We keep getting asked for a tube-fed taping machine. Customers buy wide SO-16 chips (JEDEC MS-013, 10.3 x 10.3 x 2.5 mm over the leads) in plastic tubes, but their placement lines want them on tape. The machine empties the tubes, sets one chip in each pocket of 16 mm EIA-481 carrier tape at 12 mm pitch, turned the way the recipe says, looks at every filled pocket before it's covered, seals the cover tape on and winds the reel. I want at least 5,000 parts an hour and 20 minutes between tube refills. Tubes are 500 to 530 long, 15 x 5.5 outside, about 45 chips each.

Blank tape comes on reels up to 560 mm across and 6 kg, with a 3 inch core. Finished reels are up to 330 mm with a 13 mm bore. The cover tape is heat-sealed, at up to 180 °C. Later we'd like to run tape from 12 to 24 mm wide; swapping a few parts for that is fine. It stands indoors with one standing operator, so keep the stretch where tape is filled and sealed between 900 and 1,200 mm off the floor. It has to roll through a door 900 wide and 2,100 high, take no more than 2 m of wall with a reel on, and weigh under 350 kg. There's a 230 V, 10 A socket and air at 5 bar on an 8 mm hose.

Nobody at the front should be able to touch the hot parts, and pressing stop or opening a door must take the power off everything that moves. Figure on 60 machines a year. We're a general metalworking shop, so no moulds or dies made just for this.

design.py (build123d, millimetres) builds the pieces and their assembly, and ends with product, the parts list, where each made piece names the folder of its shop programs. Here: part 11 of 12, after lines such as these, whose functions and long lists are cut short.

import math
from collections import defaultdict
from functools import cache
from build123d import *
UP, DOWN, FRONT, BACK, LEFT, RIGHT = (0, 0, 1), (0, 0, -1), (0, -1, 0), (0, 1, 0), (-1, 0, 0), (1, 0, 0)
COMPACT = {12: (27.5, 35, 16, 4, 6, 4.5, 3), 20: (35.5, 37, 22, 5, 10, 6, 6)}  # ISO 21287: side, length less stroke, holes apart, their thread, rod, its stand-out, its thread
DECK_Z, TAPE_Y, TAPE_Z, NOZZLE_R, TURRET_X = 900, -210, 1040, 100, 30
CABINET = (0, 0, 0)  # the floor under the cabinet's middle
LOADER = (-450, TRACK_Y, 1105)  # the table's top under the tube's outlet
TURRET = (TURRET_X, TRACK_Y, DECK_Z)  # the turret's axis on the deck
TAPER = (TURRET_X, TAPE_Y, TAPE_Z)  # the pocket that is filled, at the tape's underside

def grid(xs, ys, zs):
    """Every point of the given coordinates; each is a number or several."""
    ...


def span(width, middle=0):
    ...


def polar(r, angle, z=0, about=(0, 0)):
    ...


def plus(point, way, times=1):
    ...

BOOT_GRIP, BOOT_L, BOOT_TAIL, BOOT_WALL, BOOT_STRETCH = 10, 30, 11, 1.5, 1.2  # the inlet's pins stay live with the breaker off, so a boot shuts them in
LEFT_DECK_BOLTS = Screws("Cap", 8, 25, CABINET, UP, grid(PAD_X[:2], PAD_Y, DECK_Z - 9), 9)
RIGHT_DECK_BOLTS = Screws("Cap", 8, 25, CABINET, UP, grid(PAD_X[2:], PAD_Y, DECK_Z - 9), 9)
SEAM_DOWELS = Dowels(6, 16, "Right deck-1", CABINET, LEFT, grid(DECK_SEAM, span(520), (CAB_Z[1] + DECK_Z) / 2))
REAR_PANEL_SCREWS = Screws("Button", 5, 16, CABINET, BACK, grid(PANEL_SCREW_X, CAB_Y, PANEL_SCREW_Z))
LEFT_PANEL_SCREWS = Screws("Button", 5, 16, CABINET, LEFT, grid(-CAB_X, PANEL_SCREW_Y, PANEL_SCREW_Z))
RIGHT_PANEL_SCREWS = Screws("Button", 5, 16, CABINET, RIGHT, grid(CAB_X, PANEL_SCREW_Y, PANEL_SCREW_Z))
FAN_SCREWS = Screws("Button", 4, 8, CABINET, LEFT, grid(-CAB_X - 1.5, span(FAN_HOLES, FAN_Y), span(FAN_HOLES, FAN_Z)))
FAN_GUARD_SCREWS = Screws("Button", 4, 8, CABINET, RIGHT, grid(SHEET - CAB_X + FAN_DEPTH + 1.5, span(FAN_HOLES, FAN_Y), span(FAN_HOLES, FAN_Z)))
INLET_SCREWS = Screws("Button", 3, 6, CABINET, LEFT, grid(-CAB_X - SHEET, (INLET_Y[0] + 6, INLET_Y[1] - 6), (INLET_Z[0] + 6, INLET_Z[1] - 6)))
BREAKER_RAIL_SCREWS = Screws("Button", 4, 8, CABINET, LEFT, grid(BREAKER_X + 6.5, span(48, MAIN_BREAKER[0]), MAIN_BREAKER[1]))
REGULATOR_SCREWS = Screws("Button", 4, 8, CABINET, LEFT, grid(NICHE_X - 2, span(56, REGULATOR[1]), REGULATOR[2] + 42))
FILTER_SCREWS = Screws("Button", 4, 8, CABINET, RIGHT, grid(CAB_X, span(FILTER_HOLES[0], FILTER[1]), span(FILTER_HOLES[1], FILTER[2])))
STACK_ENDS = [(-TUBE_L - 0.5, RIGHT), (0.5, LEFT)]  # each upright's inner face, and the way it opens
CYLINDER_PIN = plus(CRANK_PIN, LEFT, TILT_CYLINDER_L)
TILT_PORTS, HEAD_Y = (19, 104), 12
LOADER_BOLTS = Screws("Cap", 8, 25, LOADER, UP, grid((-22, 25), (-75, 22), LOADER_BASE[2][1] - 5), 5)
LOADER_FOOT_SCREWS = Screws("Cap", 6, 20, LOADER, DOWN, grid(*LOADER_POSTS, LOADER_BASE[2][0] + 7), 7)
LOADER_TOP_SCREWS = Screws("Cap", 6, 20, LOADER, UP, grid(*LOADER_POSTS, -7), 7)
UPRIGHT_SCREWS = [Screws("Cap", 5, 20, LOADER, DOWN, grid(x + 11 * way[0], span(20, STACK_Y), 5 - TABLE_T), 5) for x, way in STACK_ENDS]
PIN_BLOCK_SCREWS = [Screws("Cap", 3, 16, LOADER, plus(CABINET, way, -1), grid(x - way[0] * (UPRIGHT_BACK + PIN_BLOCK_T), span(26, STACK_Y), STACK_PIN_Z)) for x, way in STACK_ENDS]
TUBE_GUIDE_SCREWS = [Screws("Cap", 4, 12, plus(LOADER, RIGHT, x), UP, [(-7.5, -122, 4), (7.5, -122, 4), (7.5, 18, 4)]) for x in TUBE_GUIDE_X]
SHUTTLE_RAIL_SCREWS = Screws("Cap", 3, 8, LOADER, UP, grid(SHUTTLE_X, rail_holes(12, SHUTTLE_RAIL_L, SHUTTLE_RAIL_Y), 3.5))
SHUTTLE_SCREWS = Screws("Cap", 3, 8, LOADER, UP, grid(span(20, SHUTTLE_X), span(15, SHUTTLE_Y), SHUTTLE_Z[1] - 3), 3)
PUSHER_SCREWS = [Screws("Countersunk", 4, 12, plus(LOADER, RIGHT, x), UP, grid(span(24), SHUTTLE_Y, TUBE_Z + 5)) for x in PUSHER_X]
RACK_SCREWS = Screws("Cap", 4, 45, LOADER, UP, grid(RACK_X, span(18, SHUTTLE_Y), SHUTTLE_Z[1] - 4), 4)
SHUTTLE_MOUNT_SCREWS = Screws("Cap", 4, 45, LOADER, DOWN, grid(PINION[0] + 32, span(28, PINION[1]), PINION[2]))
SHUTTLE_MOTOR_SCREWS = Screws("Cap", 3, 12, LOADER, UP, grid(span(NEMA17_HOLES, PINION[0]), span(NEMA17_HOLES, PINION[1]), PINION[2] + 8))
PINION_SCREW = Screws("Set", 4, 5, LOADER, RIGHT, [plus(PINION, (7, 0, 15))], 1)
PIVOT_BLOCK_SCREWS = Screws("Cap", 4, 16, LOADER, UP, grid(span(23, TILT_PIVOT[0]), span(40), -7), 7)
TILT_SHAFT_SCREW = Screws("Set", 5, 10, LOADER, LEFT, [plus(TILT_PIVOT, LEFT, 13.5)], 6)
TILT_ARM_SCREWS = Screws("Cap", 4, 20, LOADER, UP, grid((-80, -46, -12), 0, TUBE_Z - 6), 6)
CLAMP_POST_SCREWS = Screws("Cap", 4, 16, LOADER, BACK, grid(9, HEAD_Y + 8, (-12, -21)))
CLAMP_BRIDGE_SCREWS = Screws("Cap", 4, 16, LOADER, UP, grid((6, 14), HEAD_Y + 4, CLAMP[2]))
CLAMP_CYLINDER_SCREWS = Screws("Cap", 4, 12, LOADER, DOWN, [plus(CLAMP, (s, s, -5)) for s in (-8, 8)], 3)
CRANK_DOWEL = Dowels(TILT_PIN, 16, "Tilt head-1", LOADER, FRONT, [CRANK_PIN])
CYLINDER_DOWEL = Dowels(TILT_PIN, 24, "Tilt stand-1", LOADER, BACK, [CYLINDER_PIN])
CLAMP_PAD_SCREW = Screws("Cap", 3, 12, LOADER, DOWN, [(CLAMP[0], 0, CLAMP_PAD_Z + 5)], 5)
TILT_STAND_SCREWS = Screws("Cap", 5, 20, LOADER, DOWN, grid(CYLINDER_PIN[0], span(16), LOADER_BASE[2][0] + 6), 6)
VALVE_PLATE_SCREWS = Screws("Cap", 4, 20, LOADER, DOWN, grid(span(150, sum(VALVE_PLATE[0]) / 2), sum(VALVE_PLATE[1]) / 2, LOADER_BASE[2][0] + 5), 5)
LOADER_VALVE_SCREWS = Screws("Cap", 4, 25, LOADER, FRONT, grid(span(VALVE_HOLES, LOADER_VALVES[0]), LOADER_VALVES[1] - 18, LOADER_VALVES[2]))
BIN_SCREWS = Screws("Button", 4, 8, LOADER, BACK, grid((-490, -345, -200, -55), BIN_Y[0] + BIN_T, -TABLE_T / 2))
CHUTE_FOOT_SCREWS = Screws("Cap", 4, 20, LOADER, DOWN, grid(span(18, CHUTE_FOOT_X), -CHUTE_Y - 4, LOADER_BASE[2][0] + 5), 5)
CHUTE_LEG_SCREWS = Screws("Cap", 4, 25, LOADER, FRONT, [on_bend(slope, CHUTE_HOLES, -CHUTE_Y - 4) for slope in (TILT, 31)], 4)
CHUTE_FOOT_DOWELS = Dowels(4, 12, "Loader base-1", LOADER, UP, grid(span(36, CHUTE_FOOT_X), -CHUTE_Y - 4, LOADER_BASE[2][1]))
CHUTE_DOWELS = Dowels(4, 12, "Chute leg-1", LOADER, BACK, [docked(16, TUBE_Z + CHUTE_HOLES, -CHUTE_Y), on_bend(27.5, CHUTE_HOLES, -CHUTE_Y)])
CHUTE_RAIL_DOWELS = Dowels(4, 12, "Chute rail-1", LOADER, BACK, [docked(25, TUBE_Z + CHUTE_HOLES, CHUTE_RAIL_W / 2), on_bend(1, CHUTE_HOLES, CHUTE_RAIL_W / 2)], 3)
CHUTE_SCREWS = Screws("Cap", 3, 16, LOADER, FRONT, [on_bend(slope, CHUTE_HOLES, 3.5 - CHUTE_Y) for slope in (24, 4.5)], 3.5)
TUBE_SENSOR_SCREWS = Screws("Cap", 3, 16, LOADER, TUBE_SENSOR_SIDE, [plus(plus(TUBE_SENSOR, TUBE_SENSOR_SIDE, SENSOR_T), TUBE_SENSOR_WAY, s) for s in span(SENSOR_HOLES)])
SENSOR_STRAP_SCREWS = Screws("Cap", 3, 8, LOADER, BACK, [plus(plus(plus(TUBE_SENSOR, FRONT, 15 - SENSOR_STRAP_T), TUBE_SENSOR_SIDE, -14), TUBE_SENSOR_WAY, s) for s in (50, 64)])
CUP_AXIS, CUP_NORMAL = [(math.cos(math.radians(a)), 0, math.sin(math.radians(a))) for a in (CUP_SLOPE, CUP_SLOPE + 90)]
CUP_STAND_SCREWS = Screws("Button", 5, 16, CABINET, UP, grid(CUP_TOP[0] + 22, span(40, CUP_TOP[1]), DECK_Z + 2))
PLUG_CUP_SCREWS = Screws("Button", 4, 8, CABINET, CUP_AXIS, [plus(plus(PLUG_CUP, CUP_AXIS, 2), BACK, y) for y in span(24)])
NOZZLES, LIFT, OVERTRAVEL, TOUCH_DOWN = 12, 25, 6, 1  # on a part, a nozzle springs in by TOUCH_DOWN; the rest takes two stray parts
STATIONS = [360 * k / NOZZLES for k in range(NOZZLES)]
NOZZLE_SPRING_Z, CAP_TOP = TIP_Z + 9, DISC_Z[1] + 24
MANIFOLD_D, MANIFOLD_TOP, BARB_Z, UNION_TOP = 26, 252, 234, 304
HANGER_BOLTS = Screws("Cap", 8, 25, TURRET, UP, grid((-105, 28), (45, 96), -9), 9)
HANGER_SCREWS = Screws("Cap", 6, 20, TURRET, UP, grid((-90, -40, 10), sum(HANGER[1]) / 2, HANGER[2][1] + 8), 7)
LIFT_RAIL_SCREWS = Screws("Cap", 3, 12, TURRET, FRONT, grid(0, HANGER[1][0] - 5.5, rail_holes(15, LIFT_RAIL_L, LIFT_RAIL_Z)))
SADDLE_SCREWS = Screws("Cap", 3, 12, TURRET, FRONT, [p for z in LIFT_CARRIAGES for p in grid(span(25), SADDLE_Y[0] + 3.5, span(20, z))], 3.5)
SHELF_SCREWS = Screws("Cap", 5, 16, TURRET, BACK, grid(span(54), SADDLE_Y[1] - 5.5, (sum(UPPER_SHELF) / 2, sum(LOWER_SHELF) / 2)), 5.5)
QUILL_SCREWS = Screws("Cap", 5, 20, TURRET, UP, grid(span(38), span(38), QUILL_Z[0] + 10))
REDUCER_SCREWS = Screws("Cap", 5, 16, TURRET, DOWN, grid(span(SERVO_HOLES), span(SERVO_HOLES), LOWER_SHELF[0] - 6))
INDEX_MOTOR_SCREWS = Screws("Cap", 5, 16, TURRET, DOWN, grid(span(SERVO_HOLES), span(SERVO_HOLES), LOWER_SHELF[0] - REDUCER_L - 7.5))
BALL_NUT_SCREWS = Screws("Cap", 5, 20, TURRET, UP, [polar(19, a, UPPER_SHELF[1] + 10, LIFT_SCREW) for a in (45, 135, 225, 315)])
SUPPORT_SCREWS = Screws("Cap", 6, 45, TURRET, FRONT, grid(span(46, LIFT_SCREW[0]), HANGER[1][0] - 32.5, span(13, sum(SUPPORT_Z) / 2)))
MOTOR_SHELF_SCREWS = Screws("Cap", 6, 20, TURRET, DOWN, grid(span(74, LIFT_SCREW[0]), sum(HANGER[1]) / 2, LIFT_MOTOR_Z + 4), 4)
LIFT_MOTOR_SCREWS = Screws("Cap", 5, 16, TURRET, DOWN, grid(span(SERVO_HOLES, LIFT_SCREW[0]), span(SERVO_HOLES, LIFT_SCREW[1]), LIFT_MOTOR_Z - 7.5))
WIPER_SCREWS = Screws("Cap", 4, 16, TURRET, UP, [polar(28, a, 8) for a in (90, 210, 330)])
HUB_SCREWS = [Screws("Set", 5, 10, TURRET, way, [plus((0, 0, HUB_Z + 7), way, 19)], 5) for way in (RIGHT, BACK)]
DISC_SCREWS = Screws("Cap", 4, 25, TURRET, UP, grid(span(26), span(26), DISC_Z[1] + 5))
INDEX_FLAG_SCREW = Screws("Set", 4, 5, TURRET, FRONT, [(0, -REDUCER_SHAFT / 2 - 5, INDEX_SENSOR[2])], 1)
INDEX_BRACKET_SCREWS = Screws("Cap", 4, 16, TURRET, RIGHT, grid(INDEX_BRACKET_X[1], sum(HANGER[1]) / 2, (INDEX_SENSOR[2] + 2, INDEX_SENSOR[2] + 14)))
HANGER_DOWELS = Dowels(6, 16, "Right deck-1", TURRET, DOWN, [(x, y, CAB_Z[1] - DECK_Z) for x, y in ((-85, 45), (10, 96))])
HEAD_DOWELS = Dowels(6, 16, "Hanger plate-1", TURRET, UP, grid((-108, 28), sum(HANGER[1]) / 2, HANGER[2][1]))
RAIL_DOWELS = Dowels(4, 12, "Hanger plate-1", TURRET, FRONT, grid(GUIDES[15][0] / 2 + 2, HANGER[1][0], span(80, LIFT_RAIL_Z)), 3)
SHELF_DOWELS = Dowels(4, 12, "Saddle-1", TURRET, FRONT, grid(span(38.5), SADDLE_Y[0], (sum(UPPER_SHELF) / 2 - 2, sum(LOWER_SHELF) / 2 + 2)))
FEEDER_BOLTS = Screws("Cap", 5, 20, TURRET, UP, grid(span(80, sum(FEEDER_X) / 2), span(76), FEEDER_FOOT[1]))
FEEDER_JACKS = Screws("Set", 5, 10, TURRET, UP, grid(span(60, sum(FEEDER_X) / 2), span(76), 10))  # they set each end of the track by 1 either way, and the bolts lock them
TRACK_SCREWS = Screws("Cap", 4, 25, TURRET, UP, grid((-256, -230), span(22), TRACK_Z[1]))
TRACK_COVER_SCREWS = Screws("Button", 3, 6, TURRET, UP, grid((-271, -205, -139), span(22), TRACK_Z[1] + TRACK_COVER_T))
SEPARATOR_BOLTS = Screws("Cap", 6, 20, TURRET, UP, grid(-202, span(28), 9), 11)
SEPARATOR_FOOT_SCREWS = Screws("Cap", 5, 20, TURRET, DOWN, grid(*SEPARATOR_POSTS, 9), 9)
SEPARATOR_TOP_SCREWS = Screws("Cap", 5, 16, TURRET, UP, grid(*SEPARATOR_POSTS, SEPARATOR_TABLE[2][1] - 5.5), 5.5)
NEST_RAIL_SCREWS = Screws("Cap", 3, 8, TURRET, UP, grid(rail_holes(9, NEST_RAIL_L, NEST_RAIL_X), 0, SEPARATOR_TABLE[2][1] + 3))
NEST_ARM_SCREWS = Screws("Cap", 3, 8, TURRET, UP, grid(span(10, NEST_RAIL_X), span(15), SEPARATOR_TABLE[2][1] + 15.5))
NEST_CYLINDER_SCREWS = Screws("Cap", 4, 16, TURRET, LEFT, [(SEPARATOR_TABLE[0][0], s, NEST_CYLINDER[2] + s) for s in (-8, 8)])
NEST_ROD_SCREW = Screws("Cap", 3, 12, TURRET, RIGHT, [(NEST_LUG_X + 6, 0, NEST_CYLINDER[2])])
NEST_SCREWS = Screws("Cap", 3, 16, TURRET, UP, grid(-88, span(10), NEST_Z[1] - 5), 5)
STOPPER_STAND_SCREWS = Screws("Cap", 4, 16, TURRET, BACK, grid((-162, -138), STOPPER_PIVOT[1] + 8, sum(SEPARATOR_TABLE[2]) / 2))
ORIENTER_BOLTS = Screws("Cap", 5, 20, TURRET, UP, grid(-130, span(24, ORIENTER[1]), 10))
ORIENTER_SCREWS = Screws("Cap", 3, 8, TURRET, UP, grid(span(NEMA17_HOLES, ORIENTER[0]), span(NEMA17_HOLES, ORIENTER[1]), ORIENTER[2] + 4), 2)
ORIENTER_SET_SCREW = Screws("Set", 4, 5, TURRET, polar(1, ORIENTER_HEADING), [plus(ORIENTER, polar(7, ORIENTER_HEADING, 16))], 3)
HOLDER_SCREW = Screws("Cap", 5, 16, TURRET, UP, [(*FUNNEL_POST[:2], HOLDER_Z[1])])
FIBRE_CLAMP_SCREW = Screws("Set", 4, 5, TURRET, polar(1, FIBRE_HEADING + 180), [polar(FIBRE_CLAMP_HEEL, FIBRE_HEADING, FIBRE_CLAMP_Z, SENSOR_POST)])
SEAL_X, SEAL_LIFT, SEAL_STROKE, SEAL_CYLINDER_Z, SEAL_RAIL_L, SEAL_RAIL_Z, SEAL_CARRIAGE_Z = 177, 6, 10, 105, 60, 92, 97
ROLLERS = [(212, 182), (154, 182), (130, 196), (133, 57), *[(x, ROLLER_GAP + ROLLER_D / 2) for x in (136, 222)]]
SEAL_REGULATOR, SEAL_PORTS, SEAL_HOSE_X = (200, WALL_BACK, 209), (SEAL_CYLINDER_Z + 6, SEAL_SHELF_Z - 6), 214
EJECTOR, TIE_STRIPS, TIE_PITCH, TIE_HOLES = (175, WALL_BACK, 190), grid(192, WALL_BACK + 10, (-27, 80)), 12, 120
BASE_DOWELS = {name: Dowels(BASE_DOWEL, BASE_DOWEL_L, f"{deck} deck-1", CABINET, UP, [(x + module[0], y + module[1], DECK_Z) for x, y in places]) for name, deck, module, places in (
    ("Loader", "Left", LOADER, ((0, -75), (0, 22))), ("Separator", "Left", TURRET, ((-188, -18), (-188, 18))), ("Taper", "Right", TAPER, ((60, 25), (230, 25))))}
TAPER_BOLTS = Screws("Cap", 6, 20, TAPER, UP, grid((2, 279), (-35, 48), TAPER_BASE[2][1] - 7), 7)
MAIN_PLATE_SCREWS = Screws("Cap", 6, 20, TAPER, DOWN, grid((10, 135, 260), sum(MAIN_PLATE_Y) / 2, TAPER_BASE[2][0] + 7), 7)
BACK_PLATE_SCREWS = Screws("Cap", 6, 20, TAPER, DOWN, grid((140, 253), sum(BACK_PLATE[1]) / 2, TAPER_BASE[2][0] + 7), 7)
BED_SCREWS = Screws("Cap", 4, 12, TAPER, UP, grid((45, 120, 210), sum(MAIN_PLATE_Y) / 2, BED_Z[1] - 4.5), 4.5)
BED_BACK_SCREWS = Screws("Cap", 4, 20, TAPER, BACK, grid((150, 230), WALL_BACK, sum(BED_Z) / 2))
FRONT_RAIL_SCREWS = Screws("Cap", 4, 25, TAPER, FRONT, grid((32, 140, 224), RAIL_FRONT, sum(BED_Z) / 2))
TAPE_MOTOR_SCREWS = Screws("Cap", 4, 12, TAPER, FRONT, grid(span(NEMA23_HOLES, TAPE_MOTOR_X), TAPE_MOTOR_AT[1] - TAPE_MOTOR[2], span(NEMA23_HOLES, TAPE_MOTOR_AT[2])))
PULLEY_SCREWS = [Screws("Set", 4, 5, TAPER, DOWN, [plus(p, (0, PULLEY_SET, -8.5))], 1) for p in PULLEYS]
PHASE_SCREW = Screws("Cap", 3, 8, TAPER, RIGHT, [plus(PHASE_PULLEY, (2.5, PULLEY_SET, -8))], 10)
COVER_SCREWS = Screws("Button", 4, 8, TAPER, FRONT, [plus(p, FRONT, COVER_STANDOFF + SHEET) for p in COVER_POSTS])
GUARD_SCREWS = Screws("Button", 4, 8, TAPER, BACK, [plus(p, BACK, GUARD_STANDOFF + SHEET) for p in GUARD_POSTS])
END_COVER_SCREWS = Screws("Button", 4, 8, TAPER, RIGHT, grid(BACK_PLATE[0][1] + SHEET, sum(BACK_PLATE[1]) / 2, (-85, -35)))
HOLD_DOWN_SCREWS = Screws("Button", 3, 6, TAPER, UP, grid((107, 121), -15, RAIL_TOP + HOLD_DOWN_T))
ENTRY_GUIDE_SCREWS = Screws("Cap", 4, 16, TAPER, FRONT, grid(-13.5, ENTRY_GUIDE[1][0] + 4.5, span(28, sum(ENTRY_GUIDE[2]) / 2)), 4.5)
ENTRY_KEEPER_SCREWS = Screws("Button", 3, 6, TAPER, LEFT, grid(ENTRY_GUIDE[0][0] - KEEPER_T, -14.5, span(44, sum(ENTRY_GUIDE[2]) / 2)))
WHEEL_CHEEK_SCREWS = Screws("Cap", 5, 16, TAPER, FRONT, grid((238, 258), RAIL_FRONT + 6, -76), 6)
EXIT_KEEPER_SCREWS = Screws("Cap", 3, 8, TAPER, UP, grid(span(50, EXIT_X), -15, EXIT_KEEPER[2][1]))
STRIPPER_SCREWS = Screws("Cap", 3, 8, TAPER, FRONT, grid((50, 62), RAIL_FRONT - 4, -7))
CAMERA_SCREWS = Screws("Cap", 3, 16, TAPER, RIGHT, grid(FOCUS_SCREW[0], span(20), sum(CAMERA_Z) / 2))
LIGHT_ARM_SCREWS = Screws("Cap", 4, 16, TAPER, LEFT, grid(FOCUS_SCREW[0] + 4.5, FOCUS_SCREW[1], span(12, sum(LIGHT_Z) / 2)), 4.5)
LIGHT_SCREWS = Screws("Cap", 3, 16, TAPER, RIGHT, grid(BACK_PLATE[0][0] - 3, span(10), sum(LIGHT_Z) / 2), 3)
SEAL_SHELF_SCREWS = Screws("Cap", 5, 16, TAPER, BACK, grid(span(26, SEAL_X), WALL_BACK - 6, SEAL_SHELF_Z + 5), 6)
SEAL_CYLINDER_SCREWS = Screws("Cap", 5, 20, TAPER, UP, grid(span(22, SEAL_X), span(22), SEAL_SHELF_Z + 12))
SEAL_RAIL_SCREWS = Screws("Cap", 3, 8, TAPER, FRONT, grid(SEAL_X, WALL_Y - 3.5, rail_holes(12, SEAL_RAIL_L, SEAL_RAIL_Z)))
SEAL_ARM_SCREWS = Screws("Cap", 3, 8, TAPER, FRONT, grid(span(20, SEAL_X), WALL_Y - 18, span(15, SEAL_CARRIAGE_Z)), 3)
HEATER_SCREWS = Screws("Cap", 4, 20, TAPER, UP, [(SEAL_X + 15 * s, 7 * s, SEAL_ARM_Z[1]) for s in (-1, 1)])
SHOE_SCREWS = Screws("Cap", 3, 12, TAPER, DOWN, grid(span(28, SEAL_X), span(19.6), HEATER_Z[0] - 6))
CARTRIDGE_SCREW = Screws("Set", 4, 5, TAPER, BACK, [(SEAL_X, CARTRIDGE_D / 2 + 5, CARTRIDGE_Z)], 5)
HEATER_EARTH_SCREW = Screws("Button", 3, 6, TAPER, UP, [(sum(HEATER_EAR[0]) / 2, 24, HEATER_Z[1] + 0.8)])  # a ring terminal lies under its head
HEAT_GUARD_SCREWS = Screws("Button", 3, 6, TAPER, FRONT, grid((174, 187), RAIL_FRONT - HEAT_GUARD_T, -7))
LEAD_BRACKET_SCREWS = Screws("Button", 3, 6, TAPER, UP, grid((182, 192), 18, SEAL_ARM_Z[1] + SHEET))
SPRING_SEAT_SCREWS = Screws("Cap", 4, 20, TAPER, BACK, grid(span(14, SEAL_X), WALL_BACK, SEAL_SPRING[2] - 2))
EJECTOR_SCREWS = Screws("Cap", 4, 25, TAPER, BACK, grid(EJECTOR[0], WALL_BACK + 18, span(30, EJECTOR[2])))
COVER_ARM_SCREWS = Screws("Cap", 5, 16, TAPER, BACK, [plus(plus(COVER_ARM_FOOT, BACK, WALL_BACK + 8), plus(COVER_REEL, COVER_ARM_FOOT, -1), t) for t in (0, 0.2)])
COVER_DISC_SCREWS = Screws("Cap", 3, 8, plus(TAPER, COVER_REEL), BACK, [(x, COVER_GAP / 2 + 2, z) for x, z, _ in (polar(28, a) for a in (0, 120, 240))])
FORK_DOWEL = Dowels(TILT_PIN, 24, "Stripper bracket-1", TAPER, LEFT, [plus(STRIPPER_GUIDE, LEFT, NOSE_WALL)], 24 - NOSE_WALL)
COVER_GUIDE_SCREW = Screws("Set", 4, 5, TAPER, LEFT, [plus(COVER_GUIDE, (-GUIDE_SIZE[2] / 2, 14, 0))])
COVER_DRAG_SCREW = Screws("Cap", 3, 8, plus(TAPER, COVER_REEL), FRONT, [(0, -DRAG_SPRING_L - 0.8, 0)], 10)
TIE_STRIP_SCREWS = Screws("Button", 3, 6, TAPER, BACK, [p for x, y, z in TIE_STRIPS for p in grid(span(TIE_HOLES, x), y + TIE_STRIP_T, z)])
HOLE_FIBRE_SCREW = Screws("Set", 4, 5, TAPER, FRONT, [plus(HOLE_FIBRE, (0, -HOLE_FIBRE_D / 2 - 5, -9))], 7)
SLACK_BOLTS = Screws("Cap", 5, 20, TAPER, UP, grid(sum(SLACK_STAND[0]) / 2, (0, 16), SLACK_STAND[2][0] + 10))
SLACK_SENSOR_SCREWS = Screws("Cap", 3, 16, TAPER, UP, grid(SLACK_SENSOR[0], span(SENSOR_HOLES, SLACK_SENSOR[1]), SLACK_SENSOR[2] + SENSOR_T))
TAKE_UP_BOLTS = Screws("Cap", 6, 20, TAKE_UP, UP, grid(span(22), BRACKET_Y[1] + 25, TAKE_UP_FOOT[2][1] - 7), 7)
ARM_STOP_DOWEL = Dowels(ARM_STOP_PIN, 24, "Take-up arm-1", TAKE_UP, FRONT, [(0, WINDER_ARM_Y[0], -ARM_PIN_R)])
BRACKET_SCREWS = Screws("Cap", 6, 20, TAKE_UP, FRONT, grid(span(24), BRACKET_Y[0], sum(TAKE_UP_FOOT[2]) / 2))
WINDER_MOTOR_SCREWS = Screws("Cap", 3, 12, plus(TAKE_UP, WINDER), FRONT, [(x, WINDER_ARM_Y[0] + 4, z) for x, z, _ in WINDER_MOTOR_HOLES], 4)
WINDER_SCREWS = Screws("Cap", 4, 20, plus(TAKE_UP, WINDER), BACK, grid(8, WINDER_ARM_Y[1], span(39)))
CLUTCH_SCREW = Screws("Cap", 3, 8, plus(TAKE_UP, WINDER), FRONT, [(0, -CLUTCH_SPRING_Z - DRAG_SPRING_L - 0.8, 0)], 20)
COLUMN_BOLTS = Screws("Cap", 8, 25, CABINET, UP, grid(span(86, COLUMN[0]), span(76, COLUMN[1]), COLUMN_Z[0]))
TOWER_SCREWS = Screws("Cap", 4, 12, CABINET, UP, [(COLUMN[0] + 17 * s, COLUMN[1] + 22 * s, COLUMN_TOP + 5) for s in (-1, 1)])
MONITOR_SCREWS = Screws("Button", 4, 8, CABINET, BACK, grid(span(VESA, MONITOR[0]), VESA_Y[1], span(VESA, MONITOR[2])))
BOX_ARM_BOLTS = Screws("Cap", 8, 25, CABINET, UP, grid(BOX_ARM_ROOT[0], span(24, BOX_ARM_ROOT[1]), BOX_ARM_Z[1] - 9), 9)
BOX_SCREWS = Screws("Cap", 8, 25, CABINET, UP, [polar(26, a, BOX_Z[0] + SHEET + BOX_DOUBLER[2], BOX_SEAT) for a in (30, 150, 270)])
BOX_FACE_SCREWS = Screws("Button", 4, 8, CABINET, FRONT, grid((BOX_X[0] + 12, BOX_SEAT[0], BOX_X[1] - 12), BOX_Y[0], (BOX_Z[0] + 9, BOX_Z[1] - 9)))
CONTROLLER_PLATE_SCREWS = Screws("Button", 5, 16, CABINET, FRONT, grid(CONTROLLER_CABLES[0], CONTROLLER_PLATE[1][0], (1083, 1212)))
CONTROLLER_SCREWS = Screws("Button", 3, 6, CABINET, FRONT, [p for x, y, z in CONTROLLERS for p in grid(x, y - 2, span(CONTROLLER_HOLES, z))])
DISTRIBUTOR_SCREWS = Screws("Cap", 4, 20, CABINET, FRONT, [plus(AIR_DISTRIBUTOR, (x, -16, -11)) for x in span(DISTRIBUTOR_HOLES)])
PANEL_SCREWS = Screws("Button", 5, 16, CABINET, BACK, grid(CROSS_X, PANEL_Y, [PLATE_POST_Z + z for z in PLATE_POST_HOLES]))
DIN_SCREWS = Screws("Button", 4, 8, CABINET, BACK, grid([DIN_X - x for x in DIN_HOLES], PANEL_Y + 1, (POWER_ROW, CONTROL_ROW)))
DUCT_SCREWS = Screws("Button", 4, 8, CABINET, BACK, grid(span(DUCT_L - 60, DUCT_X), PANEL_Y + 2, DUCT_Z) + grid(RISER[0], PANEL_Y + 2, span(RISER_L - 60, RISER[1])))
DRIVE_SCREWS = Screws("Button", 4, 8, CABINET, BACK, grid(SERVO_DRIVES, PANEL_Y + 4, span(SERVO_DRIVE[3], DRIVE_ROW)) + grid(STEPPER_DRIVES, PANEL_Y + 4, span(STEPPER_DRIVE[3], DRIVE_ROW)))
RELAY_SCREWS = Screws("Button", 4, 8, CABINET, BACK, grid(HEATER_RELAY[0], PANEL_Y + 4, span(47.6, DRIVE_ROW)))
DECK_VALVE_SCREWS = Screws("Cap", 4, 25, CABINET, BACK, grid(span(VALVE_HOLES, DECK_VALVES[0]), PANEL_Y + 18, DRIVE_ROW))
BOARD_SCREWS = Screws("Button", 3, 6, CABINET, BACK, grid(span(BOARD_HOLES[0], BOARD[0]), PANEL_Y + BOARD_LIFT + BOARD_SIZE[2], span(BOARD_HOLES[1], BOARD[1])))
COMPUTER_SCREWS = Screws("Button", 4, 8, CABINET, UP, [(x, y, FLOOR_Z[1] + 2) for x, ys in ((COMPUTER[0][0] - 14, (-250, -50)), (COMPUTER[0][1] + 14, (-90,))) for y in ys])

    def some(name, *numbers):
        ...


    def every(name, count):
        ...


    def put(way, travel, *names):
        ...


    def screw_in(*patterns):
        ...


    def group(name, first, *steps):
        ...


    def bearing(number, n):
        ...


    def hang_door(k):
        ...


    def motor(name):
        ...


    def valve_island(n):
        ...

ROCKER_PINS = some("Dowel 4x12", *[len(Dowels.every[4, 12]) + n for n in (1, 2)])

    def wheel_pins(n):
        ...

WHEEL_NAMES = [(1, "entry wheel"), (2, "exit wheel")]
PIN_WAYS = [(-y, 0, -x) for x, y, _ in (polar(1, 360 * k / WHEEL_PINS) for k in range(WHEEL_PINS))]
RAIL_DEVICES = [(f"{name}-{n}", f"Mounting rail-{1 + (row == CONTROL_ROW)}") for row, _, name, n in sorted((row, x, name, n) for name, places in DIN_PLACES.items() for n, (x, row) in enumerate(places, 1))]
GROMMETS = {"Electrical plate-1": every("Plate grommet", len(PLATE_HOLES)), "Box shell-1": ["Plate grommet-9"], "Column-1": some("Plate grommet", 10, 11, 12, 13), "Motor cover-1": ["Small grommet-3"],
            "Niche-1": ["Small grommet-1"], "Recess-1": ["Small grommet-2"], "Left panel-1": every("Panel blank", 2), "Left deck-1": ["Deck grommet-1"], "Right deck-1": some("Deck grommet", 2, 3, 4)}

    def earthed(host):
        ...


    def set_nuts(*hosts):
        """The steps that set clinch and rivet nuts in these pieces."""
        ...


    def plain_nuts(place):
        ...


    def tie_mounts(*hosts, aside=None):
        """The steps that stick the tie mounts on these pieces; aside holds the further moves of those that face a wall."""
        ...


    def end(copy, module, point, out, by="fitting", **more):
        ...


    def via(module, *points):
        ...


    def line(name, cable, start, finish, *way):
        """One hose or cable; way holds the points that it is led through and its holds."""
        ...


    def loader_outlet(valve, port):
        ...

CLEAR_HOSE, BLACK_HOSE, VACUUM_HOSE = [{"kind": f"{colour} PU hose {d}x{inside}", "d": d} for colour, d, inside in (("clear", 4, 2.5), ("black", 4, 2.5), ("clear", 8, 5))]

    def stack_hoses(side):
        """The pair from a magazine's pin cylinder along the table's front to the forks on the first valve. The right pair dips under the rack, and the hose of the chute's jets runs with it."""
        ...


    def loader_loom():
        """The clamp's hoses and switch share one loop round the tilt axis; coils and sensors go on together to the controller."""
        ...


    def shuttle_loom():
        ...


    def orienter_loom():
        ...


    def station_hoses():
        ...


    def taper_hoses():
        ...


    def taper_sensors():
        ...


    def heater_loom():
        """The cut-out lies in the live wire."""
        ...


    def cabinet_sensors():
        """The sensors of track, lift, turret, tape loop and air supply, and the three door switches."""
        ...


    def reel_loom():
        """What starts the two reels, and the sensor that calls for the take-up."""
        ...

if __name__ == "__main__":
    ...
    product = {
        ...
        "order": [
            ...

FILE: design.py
            group("turret drive", "Hanger plate-1", put(FRONT, 12, *RAIL_DOWELS.names), put(UP, 10, *HEAD_DOWELS.names), put(FRONT, 10, "Lift rail-1"), *screw_in(LIFT_RAIL_SCREWS),
                  put(UP, 110, *every("Lift carriage", 2)), put(FRONT, 10, "Saddle-1"), *screw_in(SADDLE_SCREWS), put(FRONT, 10, *SHELF_DOWELS.names),
                  put(FRONT, 30, *every("Lift stop", 2)), put(FRONT, 40, "Quill shelf-1", "Reducer shelf-1"), put(BACK, 55, *SHELF_SCREWS.names),
                  put(UP, 140, "Ball screw-1", "Ball nut-1"), *screw_in(BALL_NUT_SCREWS), put(DOWN, 90, "Screw support-1", "Screw support sleeve-1"), *screw_in(SUPPORT_SCREWS), put(DOWN, 60, "Screw lock nut-1"),
                  put(DOWN, 50, "Lift coupling-1"), put(DOWN, 10, "Lift motor shelf-1"), *screw_in(MOTOR_SHELF_SCREWS), put(DOWN, 35, "Lift servo-1", "Lift servo shaft-1"), *screw_in(LIFT_MOTOR_SCREWS),
                  put(UP, 40, "@quill"), *screw_in(QUILL_SCREWS), put(DOWN, 70, "Index coupling-1"), put(FRONT, 60, "Index flag-1"),
                  put(DOWN, 40, "Reducer housing-1", "Reducer shaft-1", "Reducer hub-1"), *screw_in(INDEX_FLAG_SCREW),
                  *[{"put": REDUCER_SCREWS.names[k:k + 2], "path": [[0, 0, -17], [side, 0, 0], [0, -80, 0]]} for k, side in ((0, -12), (2, 12))],
                  put(DOWN, 35, "Index servo-1", "Index servo shaft-1"), *screw_in(INDEX_MOTOR_SCREWS), put(UP, 10, "Hanger head-1"), *screw_in(HANGER_SCREWS),
                  put(BACK, 35, "Home sensor-1"), put(BACK, 20, "Home sensor nut-1"),
                  put(RIGHT, 10, "Index bracket-1"), *screw_in(INDEX_BRACKET_SCREWS), put(RIGHT, 15, "Home sensor-2"), put(RIGHT, 40, "Home sensor nut-2")),
            group("right deck", "Right deck-1", put(DOWN, 10, *HANGER_DOWELS.names), put(LEFT, 10, *SEAM_DOWELS.names),
                  put(DOWN, 215, "@turret drive"), *screw_in(HANGER_BOLTS), put(UP, 195, "Quill wiper-1"), *screw_in(WIPER_SCREWS), *tie_mounts("Right deck-1")),
            put(UP, 400, "@right deck"), *screw_in(RIGHT_DECK_BOLTS), {"put": ["Left deck-1"], "path": [[-12, 0, 0], [0, 0, 30]]}, *screw_in(LEFT_DECK_BOLTS), put(UP, 25, *[name for pair in BASE_DOWELS.values() for name in pair.names], *every("Deck grommet", 4)), *tie_mounts("Left deck-1"),
            # Taper
            *[group(name, f"Pin wheel-{n}", *[put(way, 6, pin) for way, pin in zip(PIN_WAYS, wheel_pins(n))]) for n, name in WHEEL_NAMES],
            group("fork", "Stripper fork-1", put(RIGHT, 12, "Fork bush-1")),
            group("stripper", "Stripper bracket-1", put(RIGHT, 30, "Stripper cylinder-1", "Stripper cylinder rod-1"), put(LEFT, 15, "Cylinder nut-3"), put(LEFT, 10, "@fork"), put(LEFT, 30, *FORK_DOWEL.names),
                  put(FRONT, 10, *some("Throttle", 11, 12))),
            group("heater", "Heater block-1", put(RIGHT, 45, "Cartridge heater-1", "Temperature probe-1", "Heater cut-out-1"), put(DOWN, 10, "Seal shoe-1"), *screw_in(CARTRIDGE_SCREW, SHOE_SCREWS, HEATER_EARTH_SCREW)),
            group("camera", "Camera arm-1", put(LEFT, 10, "Camera-1"), *screw_in(CAMERA_SCREWS), put(DOWN, 10, "Lens-1")),
            group("light", "Light arm-1", put(LEFT, 10, "Ring light-1"), *screw_in(LIGHT_SCREWS)),
            group("cover hub", "Cover hub-1", put(BACK, 20, "Rear cover disc-1"), *screw_in(COVER_DISC_SCREWS)),
            group("sealer", "Back plate-1", put(FRONT, 10, "Seal rail-1", "Spring seat-1"), *screw_in(SEAL_RAIL_SCREWS, SPRING_SEAT_SCREWS), put(UP, 20, "Seal spring-1"), put(UP, 50, "Seal carriage-1"),
                  {"put": ["Seal arm-1"], "path": [[0, 0, 4], [0, -30, 0]]}, *screw_in(SEAL_ARM_SCREWS), put(DOWN, 10, *ROCKER_PINS), put(DOWN, 10, "Insulator-1"), put(DOWN, 10, "@heater"), *screw_in(HEATER_SCREWS),
                  put(UP, 10, "Lead bracket-1"), *screw_in(LEAD_BRACKET_SCREWS), put(UP, 10, "Floating joint-1"), put(UP, 15, "Seal cylinder-1", "Seal cylinder rod-1"), put(UP, 35, "Cylinder switch-3"), put(UP, 10, "Seal shelf-1"),
                  *screw_in(SEAL_SHELF_SCREWS, SEAL_CYLINDER_SCREWS), put(FRONT, 10, *some("Throttle", 13, 14)), put(BACK, 45, "Seal regulator-1", "Ejector-1", "Cover arm-1", *every("Short standoff", 4)),
                  put(FRONT, 30, "Panel nut-2"), *tie_mounts("Back plate-1"), put(BACK, 10, *every("Tie strip", 2)),
                  *screw_in(TIE_STRIP_SCREWS, EJECTOR_SCREWS, COVER_ARM_SCREWS), *[put(FRONT, 25, *every(name, len(ROLLERS))) for name in ("Roller post", "Roller", "Roller pin")],
                  put(FRONT, 15, "Roller post-7"), put(FRONT, 30, "Cover guide-1"), *screw_in(COVER_GUIDE_SCREW), put(LEFT, 15, "Pressure switch-2"), put(BACK, 15, "Barrel sensor-2")),
            # A shaft is pressed into its first bearing over a tube on the inner ring; a sleeve on both rings then presses the second one on
            group("taper", "Main plate-1", *[step for n, name in WHEEL_NAMES for step in (put(FRONT, 10, *bearing(688, 2 * n + 1)), put(FRONT, 40, f"@{name}"), put(BACK, 35, *bearing(688, 2 * n + 2)))],
                  put(FRONT, 40, *motor("Tape")), *screw_in(TAPE_MOTOR_SCREWS), put(BACK, 10, *plain_nuts("tape motor")), put(BACK, 30, *some("Bearing spacer", 3, 4)),
                  put(BACK, 30, *every("Pulley", 2), "Phase pulley-1"), *screw_in(*PULLEY_SCREWS, PHASE_SCREW),
                  {"put": ["Entry belt-1", "Exit belt-1"], "in_place": "wound"}, put(BACK, 10, *every("Guard standoff", 2)),  # the endless belts are laid over the pulleys and tightened
                  put(UP, 10, "Bed-1"), put(DOWN, 10, "Taper base-1"), put(FRONT, 20, "Front tape rail-1"), put(UP, 20, "Hole fibre head-1"), *screw_in(BED_SCREWS, MAIN_PLATE_SCREWS, FRONT_RAIL_SCREWS, HOLE_FIBRE_SCREW),
                  put(UP, 10, "Rear tape rail-1"), put(UP, 20, *every("Width screw", 2), "Hold-down-1"), *screw_in(HOLD_DOWN_SCREWS), put(UP, 20, "@stripper"), *screw_in(STRIPPER_SCREWS),
                  put(FRONT, 30, "Entry guide-1", "Wheel cheek-1"), *screw_in(ENTRY_GUIDE_SCREWS, WHEEL_CHEEK_SCREWS), put(LEFT, 20, "Entry keeper-1"), put(UP, 10, "Exit keeper-1"),
                  *screw_in(ENTRY_KEEPER_SCREWS, EXIT_KEEPER_SCREWS),
                  put(FRONT, 10, *every("Cover standoff", 2)), put(FRONT, 70, "Motor cover-1"), *screw_in(COVER_SCREWS), put(LEFT, 10, "Small grommet-3"), *tie_mounts("Taper base-1"),
                  put(UP, 140, "@sealer"), *screw_in(BACK_PLATE_SCREWS, BED_BACK_SCREWS), put(BACK, 40, "Belt guard-1"), put(RIGHT, 20, "Belt end cover-1"), *screw_in(GUARD_SCREWS, END_COVER_SCREWS),
                  put(LEFT, 20, "@light"), *screw_in(LIGHT_ARM_SCREWS), put(LEFT, 20, "@camera"), put(LEFT, 25, "Focus screw-1"),
                  {"put": ["Heat guard-1"], "path": [[0, -1, 0], [0, 0, 15], [0, -40, 0]]}, *screw_in(HEAT_GUARD_SCREWS)),
            put(UP, 30, "@taper"), {"put": TAPER_BOLTS.names[:2], "path": [[0, 0, 28], [-80, 0, 0]]}, put(UP, 28, *TAPER_BOLTS.names[2:]), put(UP, 20, "Deck gland-1"),
            group("slack sensor", "Slack stand-1", put(UP, 10, "Photo sensor-3"), *screw_in(SLACK_SENSOR_SCREWS)), put(UP, 20, "@slack sensor"), *screw_in(SLACK_BOLTS),
            put(FRONT, 15, "Cover axle-1"), put(FRONT, 45, "Cover felt-1"), put(FRONT, 45, "@cover hub"), put(FRONT, 30, "Drag spring-1"), put(FRONT, 15, "Drag washer-1"), *screw_in(COVER_DRAG_SCREW),
            put(FRONT, 25, "Front cover disc-1"), put(FRONT, 25, "Cover knob-1"),
            # Stations, separator and track
            group("funnel", "Funnel holder-1", put(UP, 15, "Funnel-1"), put(DOWN, 15, "Reject pipe-1"), put(UP, 20, "Air jet-1")),
            put(UP, 15, "Funnel post-1", "Sensor post-1", "Reject cup-1"), put(UP, 20, "@funnel"), *screw_in(HOLDER_SCREW),
            group("orienter", "Orienter stand-1", put(DOWN, 30, *motor("Orienter")), *screw_in(ORIENTER_SCREWS), put(UP, 20, "Orienter nest-1"), *screw_in(ORIENTER_SET_SCREW)),
            put(UP, 150, "@orienter"), *screw_in(ORIENTER_BOLTS),
            group("fibre", "Fibre clamp-1", put(FIBRE_CLAMP_SCREW.out, 25, "Fibre head-1")), put(UP, 30, "@fibre"), *screw_in(FIBRE_CLAMP_SCREW),
            group("stopper", "Stopper stand-1", put(UP, 10, "Stopper spring-1"), put(UP, 10, "Stopper lever-1"), put(FRONT, 16, "Stopper pivot-1"), put(UP, 20, "Stopper tip-1"), put(UP, 10, *plain_nuts("stopper"))),
            group("separator", "Separator base-1", put(UP, 10, *every("Separator post", 4)), *screw_in(SEPARATOR_FOOT_SCREWS), put(UP, 10, "Separator table-1"), *screw_in(SEPARATOR_TOP_SCREWS),
                  put(UP, 10, "Nest rail-1"), *screw_in(NEST_RAIL_SCREWS), put(RIGHT, 45, "Nest carriage-1"), put(UP, 35, "Nest cylinder-1", "Nest cylinder rod-1"), *screw_in(NEST_CYLINDER_SCREWS),
                  put(FRONT, 10, *some("Throttle", 9, 10)), put(RIGHT, 30, "Cylinder switch-2"),
                  put(UP, 30, "Nest arm-1"), *screw_in(NEST_ARM_SCREWS, NEST_ROD_SCREW), put(BACK, 15, "Follower pin-1"), put(UP, 10, "Nest-1"), *screw_in(NEST_SCREWS)),
            put(UP, 150, "@separator"), *screw_in(SEPARATOR_BOLTS), put(UP, 30, "Feeder base-1", "Feeder-1"), *screw_in(FEEDER_JACKS, FEEDER_BOLTS),
            group("track", "Track-1", put(DOWN, 15, "Barrel sensor-1")),
            put(UP, 25, "@track"), *screw_in(TRACK_SCREWS), put(UP, 10, "Track cover-1"), *screw_in(TRACK_COVER_SCREWS), put(UP, 100, "@stopper"), *screw_in(STOPPER_STAND_SCREWS),
            # Tube loader
            group("clamp", "Clamp bridge-1", put(UP, 15, "Clamp cylinder-1", "Clamp cylinder rod-1"), *screw_in(CLAMP_CYLINDER_SCREWS), put(DOWN, 15, "Clamp pad-1"), *screw_in(CLAMP_PAD_SCREW), put(LEFT, 10, *some("Throttle", 5, 6)),
                  put(UP, 35, "Cylinder switch-1")),
            *[group(f"pivot {n}", f"Pivot block-{n}", put(way, 10, *bearing(688, n))) for n, way in ((1, BACK), (2, FRONT))],
            group("tilt arm", "Tilt head-1", put(BACK, 40, "Tilt shaft-1"), *screw_in(TILT_SHAFT_SCREW), put(FRONT, 10, "Bearing spacer-1"), put(BACK, 10, "Bearing spacer-2"), put(FRONT, 15, "@pivot 1"), put(BACK, 15, "@pivot 2")),
            group("shuttle motor", motor("Shuttle"), put(UP, 20, "Pinion-1"), *screw_in(PINION_SCREW), put(UP, 35, "Shuttle motor mount-1"), *screw_in(SHUTTLE_MOTOR_SCREWS)),
            group("tilt cylinder", ["Tilt cylinder-1", "Tilt cylinder rod-1"], put(RIGHT, 20, "Clevis-1"), put(UP, 10, *some("Throttle", 7, 8)),
                  put(BACK, 10, *every("Band switch", 2)), {"put": every("Switch band", 2), "in_place": "wound"}),  # the bands are laid round the barrel and screwed tight
            group("bin", "Tube bin-1", put(LEFT, 10, "Bin end-1"), put(RIGHT, 10, "Bin end-2")), group("loader base", "Loader base-1", put(UP, 10, *CHUTE_FOOT_DOWELS.names), *tie_mounts("Loader base-1")),
            group("chute rail", "Chute rail-1", put(BACK, 10, *CHUTE_RAIL_DOWELS.names)),
            group("chute", "Chute leg-1", put(BACK, 10, *CHUTE_DOWELS.names), put(BACK, 10, "Front chute half-1"), put(BACK, 10, "@chute rail"), put(BACK, 10, "Rear chute half-1"),
                  *screw_in(CHUTE_SCREWS, CHUTE_LEG_SCREWS), put(FRONT, 15, "Jet throttle-1")),
            *[group(f"stack pin {n}", f"Pin block-{n}", put(s.out, 20, f"Stack cylinder-{n}", f"Stack cylinder rod-{n}"), put(way, 15, f"Cylinder nut-{n}"))
              for n, (s, (_, way)) in enumerate(zip(PIN_BLOCK_SCREWS, STACK_ENDS), 1)],
            group("gate", "Clamp post-1", put(FRONT, 10, "Gate-1"), put(FRONT, 25, "Follower pin-2", "Gate pivot-1")),
            group("loader", "Loader table-1", put(DOWN, 30, "@tilt arm"), *screw_in(PIVOT_BLOCK_SCREWS), put(UP, 10, *every("Tube guide", 2)), *screw_in(*TUBE_GUIDE_SCREWS),
                  put(UP, 10, "Shuttle rail-1"), *screw_in(SHUTTLE_RAIL_SCREWS), put(FRONT, 45, "Shuttle carriage-1"), put(UP, 10, "Shuttle bar-1"), *screw_in(SHUTTLE_SCREWS),
                  put(DOWN, 35, "Rack lug-1"), put(DOWN, 10, "Rack-1"), *screw_in(RACK_SCREWS), put(UP, 10, *every("Pusher", 2)), *screw_in(*PUSHER_SCREWS),
                  put(DOWN, 20, "@shuttle motor"), *screw_in(SHUTTLE_MOUNT_SCREWS), put(UP, 25, "Tilt arm-1"), *screw_in(TILT_ARM_SCREWS),
                  put(BACK, 45, "@gate"), *screw_in(CLAMP_POST_SCREWS), put(UP, 10, "Gate spring-1"), put(UP, 20, "@clamp"), *screw_in(CLAMP_BRIDGE_SCREWS),
                  put(UP, 10, "Left upright-1", "Right upright-1"), *screw_in(*UPRIGHT_SCREWS), *tie_mounts("Loader table-1", "Right upright-1"),
                  *[step for n, s in enumerate(PIN_BLOCK_SCREWS, 1) for step in (put(s.out, 10, f"@stack pin {n}"), put(s.out, 65, *s.names))],
                  put(UP, 10, *every("Throttle", 4)), put(BACK, 5, "Sensor strap-1"), *screw_in(SENSOR_STRAP_SCREWS), put(BACK, 5, "Photo sensor-2"), *screw_in(TUBE_SENSOR_SCREWS),
                  put(DOWN, 30, "@tilt cylinder"), put(FRONT, 15, *CRANK_DOWEL.names), put(DOWN, 25, "Tilt stand-1"), put(BACK, 30, *CYLINDER_DOWEL.names),
                  put(DOWN, 10, *every("Loader post", 4)), *screw_in(LOADER_TOP_SCREWS), put(DOWN, 10, "@loader base"), *screw_in(LOADER_FOOT_SCREWS, TILT_STAND_SCREWS),
                  put(FRONT, 60, "Valve plate-1"), *screw_in(VALVE_PLATE_SCREWS), put(FRONT, 60, *valve_island(1)), *screw_in(LOADER_VALVE_SCREWS), put(DOWN, 10, "Inlet elbow-1", "Silencer-1"),
                  put(FRONT, 15, *every("Y fork", 2), "Outlet plug-2"), put(UP, 30, "@chute"), *screw_in(CHUTE_FOOT_SCREWS), put(FRONT, 15, "Barrel sensor-3")),
            put(UP, 30, "@loader"), *[{"put": LOADER_BOLTS.names[k::2], "path": [[0, 0, 40], [0, side, 0]]} for k, side in enumerate(span(80))], put(BACK, 20, "@bin"), *screw_in(BIN_SCREWS),
            group("cup stand", "Cup stand-1", put(FRONT, 10, "Cup stand side-1"), put(BACK, 10, "Cup stand side-2")),
            put(UP, 20, "@cup stand"), *screw_in(CUP_STAND_SCREWS), put(CUP_AXIS, 100, "Plug cup-1"), *screw_in(PLUG_CUP_SCREWS), put(plus(CABINET, CUP_AXIS, -1), 8, *plain_nuts("plug cup")),
            # Turret head
            group("turret head", "Turret disc-1", put(DOWN, 15, *every("Nozzle bush", NOZZLES)), put(UP, 10, *every("Key pin", NOZZLES)), put(DOWN, 5, *every("Nozzle spring", NOZZLES)),
                  put(DOWN, 40, *every("Nozzle", NOZZLES)), put(UP, 10, *every("Nozzle cap", NOZZLES))),
            put(UP, 20, "Turret hub-1"), *screw_in(*HUB_SCREWS), put(UP, 30, "@turret head"), put(UP, 10, "Manifold-1"), *screw_in(DISC_SCREWS),
            *[put(polar(1, a), 6, f"Barb-{n}") for n, a in enumerate(STATIONS, 1)], put(UP, 10, "Union rotor-1", "Union body-1"),
            # Take-up
            group("winder", "Winder housing-1", put(FRONT, 10, *bearing(688, 8)), put(FRONT, 35, "Winder shaft-1"), put(BACK, 30, *bearing(688, 7)), put(BACK, 25, "Bearing spacer-5"), put(BACK, 25, "Winder coupling-1"),
                  put(FRONT, 55, "Clutch felt-1"), put(FRONT, 55, "Arbor-1"), put(FRONT, 40, "Drag spring-2", "Reel key-1"), put(FRONT, 25, "Drag washer-2"), *screw_in(CLUTCH_SCREW), put(FRONT, 55, "Arbor O-ring-1")),
            group("take-up arm", "Take-up arm-1", put(FRONT, 15, *ARM_STOP_DOWEL.names, "Arm bush-1"), put(BACK, 25, "Winder motor-1", "Winder motor shaft-1"), *screw_in(WINDER_MOTOR_SCREWS),
                  put(FRONT, 15, "@winder"), *screw_in(WINDER_SCREWS), *tie_mounts("Take-up arm-1")),
            put(UP, 10, "Take-up foot-1"), put(FRONT, 10, "Take-up bracket-1"), *screw_in(TAKE_UP_BOLTS, BRACKET_SCREWS), put(BACK, 15, "@take-up arm"), put(FRONT, 30, "Clamping lever-1"),
            # Console
            group("column", "Column foot-1", put(UP, 10, "Column-1"), put(UP, 10, "Column cap-1"), put(LEFT, 10, "Box lug-1"), put(RIGHT, 20, "Monitor arm-1", "Conduit boss-1"), put(FRONT, 10, "Monitor plate-1")),
            put(UP, 20, "@column"), *screw_in(COLUMN_BOLTS), *set_nuts("Column-1"), *earthed("Column-1"), put(LEFT, 10, *GROMMETS["Column-1"][:-1]), put(RIGHT, 225, GROMMETS["Column-1"][-1]),
            *tie_mounts("Monitor arm-1", aside=[(30, 0, 0)]), put(RIGHT, 20, "Conduit gland-1"), put(UP, 20, "Conduit gland-2"),

            put(FRONT, 20, "Monitor-1", "Monitor screen-1"), *screw_in(MONITOR_SCREWS), put(FRONT, 10, "Controller plate-1"), *screw_in(CONTROLLER_PLATE_SCREWS),
            put(FRONT, 10, "Feeder controller-1", "Light controller-1"), *screw_in(CONTROLLER_SCREWS),
            group("box", "Box shell-1", *set_nuts("Box shell-1"), put(LEFT, 290, "Box doubler-1"), put(LEFT, 10, "Box end-1"), put(RIGHT, 10, "Box end-2"),
                  *earthed("Box shell-1"), *tie_mounts("Box shell-1", aside=[(0, 0, 30), (30, 0, 0), (0, -120, 0)]), put(BACK, 10, "Plate grommet-9")),
            put(UP, 10, "Box arm-1"), *screw_in(BOX_ARM_BOLTS), put(UP, 10, "Box spacer-1"), put(UP, 10, "@box"), {"put": BOX_SCREWS.names, "path": [[0, 0, 50], [0, -120, 0]]},
            # Electrics
            group("deck valves", valve_island(2), put(DOWN, 10, "Inlet elbow-2", "Silencer-2"), put(BACK, 15, "Outlet plug-1")),
            group("electrics", "Electrical plate-1", *set_nuts("Electrical plate-1"), *earthed("Electrical plate-1"), put(BACK, 10, *GROMMETS["Electrical plate-1"]), *tie_mounts("Electrical plate-1"),
                  put(FRONT, 10, "Air distributor-1"), *screw_in(DISTRIBUTOR_SCREWS), put(UP, 15, "Pressure switch-1"),
                  put(BACK, 10, *every("Mounting rail", 2), *every("Duct", 4), *some("Short standoff", 5, 6, 7, 8)), put(BACK, 90, "Riser duct-1", "Sensor board-1"),
                  *screw_in(DIN_SCREWS, DUCT_SCREWS, BOARD_SCREWS), *[put(BACK, 10, *[copy for copy, _ in RAIL_DEVICES[k::2]]) for k in (0, 1)], put(BACK, 70, *every("Servo drive", 2), *every("Stepper drive", 3), "Heater relay-1"),
                  put(BACK, 70, "@deck valves"), put(BACK, 180, *DRIVE_SCREWS.names), *screw_in(RELAY_SCREWS, DECK_VALVE_SCREWS)),
            {"put": ["@electrics"], "path": [[0, 10, 0], [-20, 0, -42], [0, 320, 0]]}, *screw_in(PANEL_SCREWS), put(LEFT, 320, "Computer-1"), *screw_in(COMPUTER_SCREWS),
            # Left side
            group("left panel", "Left panel-1", *set_nuts("Left panel-1"), *earthed("Left panel-1")), group("breaker bracket", "Breaker bracket-1", *set_nuts("Breaker bracket-1")),
            group("left side", "Niche-1", *set_nuts("Niche-1"), put(FRONT, 20, "Niche side-1"), put(BACK, 20, "Niche side-2"), put(LEFT, 30, "@left panel"), put(RIGHT, 20, "@breaker bracket"),
                  put(LEFT, 10, "Small grommet-1", *GROMMETS["Left panel-1"]),
                  put(BACK, 70, "Breaker rail-1"), *screw_in(BREAKER_RAIL_SCREWS), {"put": ["Main breaker-1", "Main breaker toggle-1"], "path": [[-5, 0, 0], [0, 60, 0], [100, 0, 0]]},
                  put(LEFT, 20, "Inlet plate-1"), *earthed("Inlet plate-1"), *screw_in(INLET_SCREWS), put(LEFT, 20, "Mains socket-1"), put(RIGHT, 20, "Panel nut-1"), put(LEFT, 15, "Mains plug-1"),
                  put(RIGHT, 20, "Fan frame-1", "Fan rotor-1"), put(LEFT, 10, "Fan guard-1"), put(RIGHT, 10, "Fan guard-2"), *screw_in(FAN_SCREWS, FAN_GUARD_SCREWS), *tie_mounts("Left panel-1")),
            put(LEFT, 120, "@left side"), *screw_in(LEFT_PANEL_SCREWS),
            group("air unit", ["Filter regulator-1", "Filter bowl-1", "Pressure gauge-1"], put(BACK, 12, "Dump valve-1"), put(FRONT, 12, "Air inlet-1")),
            put(LEFT, 110, "@air unit"), *screw_in(REGULATOR_SCREWS),
            # With the wiring laid: the boot that was threaded on the inlet's wires, lids, light tower, console face, right side and rear doors
            put(RIGHT, BOOT_GRIP + 1, "Inlet boot-1"), put(BACK, 20, *every("Duct lid", 4)), put(BACK, 20, "Riser lid-1"),
            put(UP, 10, "Tower base-1", "Green lamp-1", "Amber lamp-1", "Red lamp-1", "Tower cap-1"), *screw_in(TOWER_SCREWS),
            group("box face", "Box face-1", put(FRONT, 40, "Touch panel-1", "Touch screen-1"), put(FRONT, 90, "Temperature controller-1", "Temperature display-1"),
                  put(BACK, 90, "Touch panel clamp-1", "Temperature controller clamp-1"), put(FRONT, 60, "Stop button-1", "Stop button head-1"), put(FRONT, 50, "Power button-1", "On key-1", "Power lamp-1", "Off key-1"),
                  *[put(FRONT, 35, f"Push button-{n}", f"Push button cap-{n}") for n in (1, 2, 3)], put(BACK, 60, *every("Large button nut", 2), *every("Small button nut", 3))),
            put(FRONT, 90, "@box face"), *screw_in(BOX_FACE_SCREWS),
            group("filter", "Filter frame-1", *set_nuts("Filter frame-1"), put(RIGHT, 20, "Filter mat-1")), group("right side", "Right panel-1", *earthed("Right panel-1"), put(LEFT, 20, "@filter"), *screw_in(FILTER_SCREWS)),
            put(RIGHT, 30, "@right side"), *screw_in(RIGHT_PANEL_SCREWS),
            group("rear", "Face panel-2", put(FRONT, 20, "Rear door stop-1", *some("Hinge lug", 3, 4, 5, 6)), *earthed("Rear door stop-1"), *hang_door(1), *hang_door(2)),
            put(BACK, 40, "@rear"), *screw_in(REAR_PANEL_SCREWS),
        ],
        # Mains, 230 V 10 A, from the inlet through the main breaker to the terminals. Its branches:
        #   breaker 1, contactor: two servo drives (lift with brake, index), 2.6 A;
        #   breaker 2, contactor: heater by its relay and cut-out, 0.45 A; speed controller and supply motor, 0.1 A; feeder controller and feeder, 0.1 A;
        #   breaker 3: power supply, 1.2 A; computer and monitor, 0.8 A; fan and temperature controller, 0.15 A.
        # 24 V 10 A from the power supply: stepper drives (tape, shuttle, orienter), lift brake and take-up motor behind a 5 A fuse and the contactor, 4 A;
        #   controller, touch panel, sensors, sensor board, ring light, tower lamp, eight valves and dump valve behind a 3.15 A fuse, 2.5 A.
        # The stop button or an open door opens both channels of the stop relay: it drops the contactor, the servos' safe torque off inputs and the dump valve.
        # Only the on key resets it, through the contactor's mirror contact; then lift, turret and orienter are homed in turn.
        # Air, 5 bar, from the dump valve: loader valves (stack pins, tilt, clamp, chute jets), deck valves (nest, jet, stripper, sealer), ejector and pressure switch.
        "harnesses": [
            *[line(f"Nozzle hose {n}", CLEAR_HOSE, end(f"Nozzle cap-{n}", TURRET, polar(NOZZLE_R, a, CAP_TOP + 6), UP), end(f"Barb-{n}", TURRET, polar(MANIFOLD_D / 2 + 8, a, BARB_Z), polar(1, a)),
                   *via(TURRET, polar(75, a, 261))) for n, a in enumerate(STATIONS, 1)],
            line("Vacuum hose", VACUUM_HOSE, end("Union body-1", TURRET, (0, 0, UNION_TOP), UP), end("Ejector-1", TAPER, plus(EJECTOR, (0, 9, 34)), UP), *via(TAPER, (28, 95, 240), (110, 80, 277))),

            stack_hoses(0), stack_hoses(1), loader_loom(), shuttle_loom(), orienter_loom(), station_hoses(), taper_hoses(), taper_sensors(), heater_loom(), cabinet_sensors(), reel_loom(),
            *[line(f"Tilt hose {k + 1}", CLEAR_HOSE, end(f"Throttle-{7 + k}", LOADER, plus(CYLINDER_PIN, (TILT_PORTS[k] - 17, 0, 17.5)), LEFT), loader_outlet(2, 1 - k),
                   *via(LOADER, (-250 + 60 * k, -12, -70 + 10 * k), (-300, -70, -55 + 10 * k), (-335, -135 - 12 * k, -100))) for k in (0, 1)],
            line("Seal pressure hose", BLACK_HOSE, end("Throttle-14", TAPER, (SEAL_X + 17, -COMPACT[20][0] / 2 - 7.5, SEAL_PORTS[1]), RIGHT), end("Seal regulator-1", TAPER, plus(SEAL_REGULATOR, (6, 20, -23)), DOWN),
                 *via(TAPER, *grid(SEAL_HOSE_X, (10, 52), SEAL_PORTS[1]))),
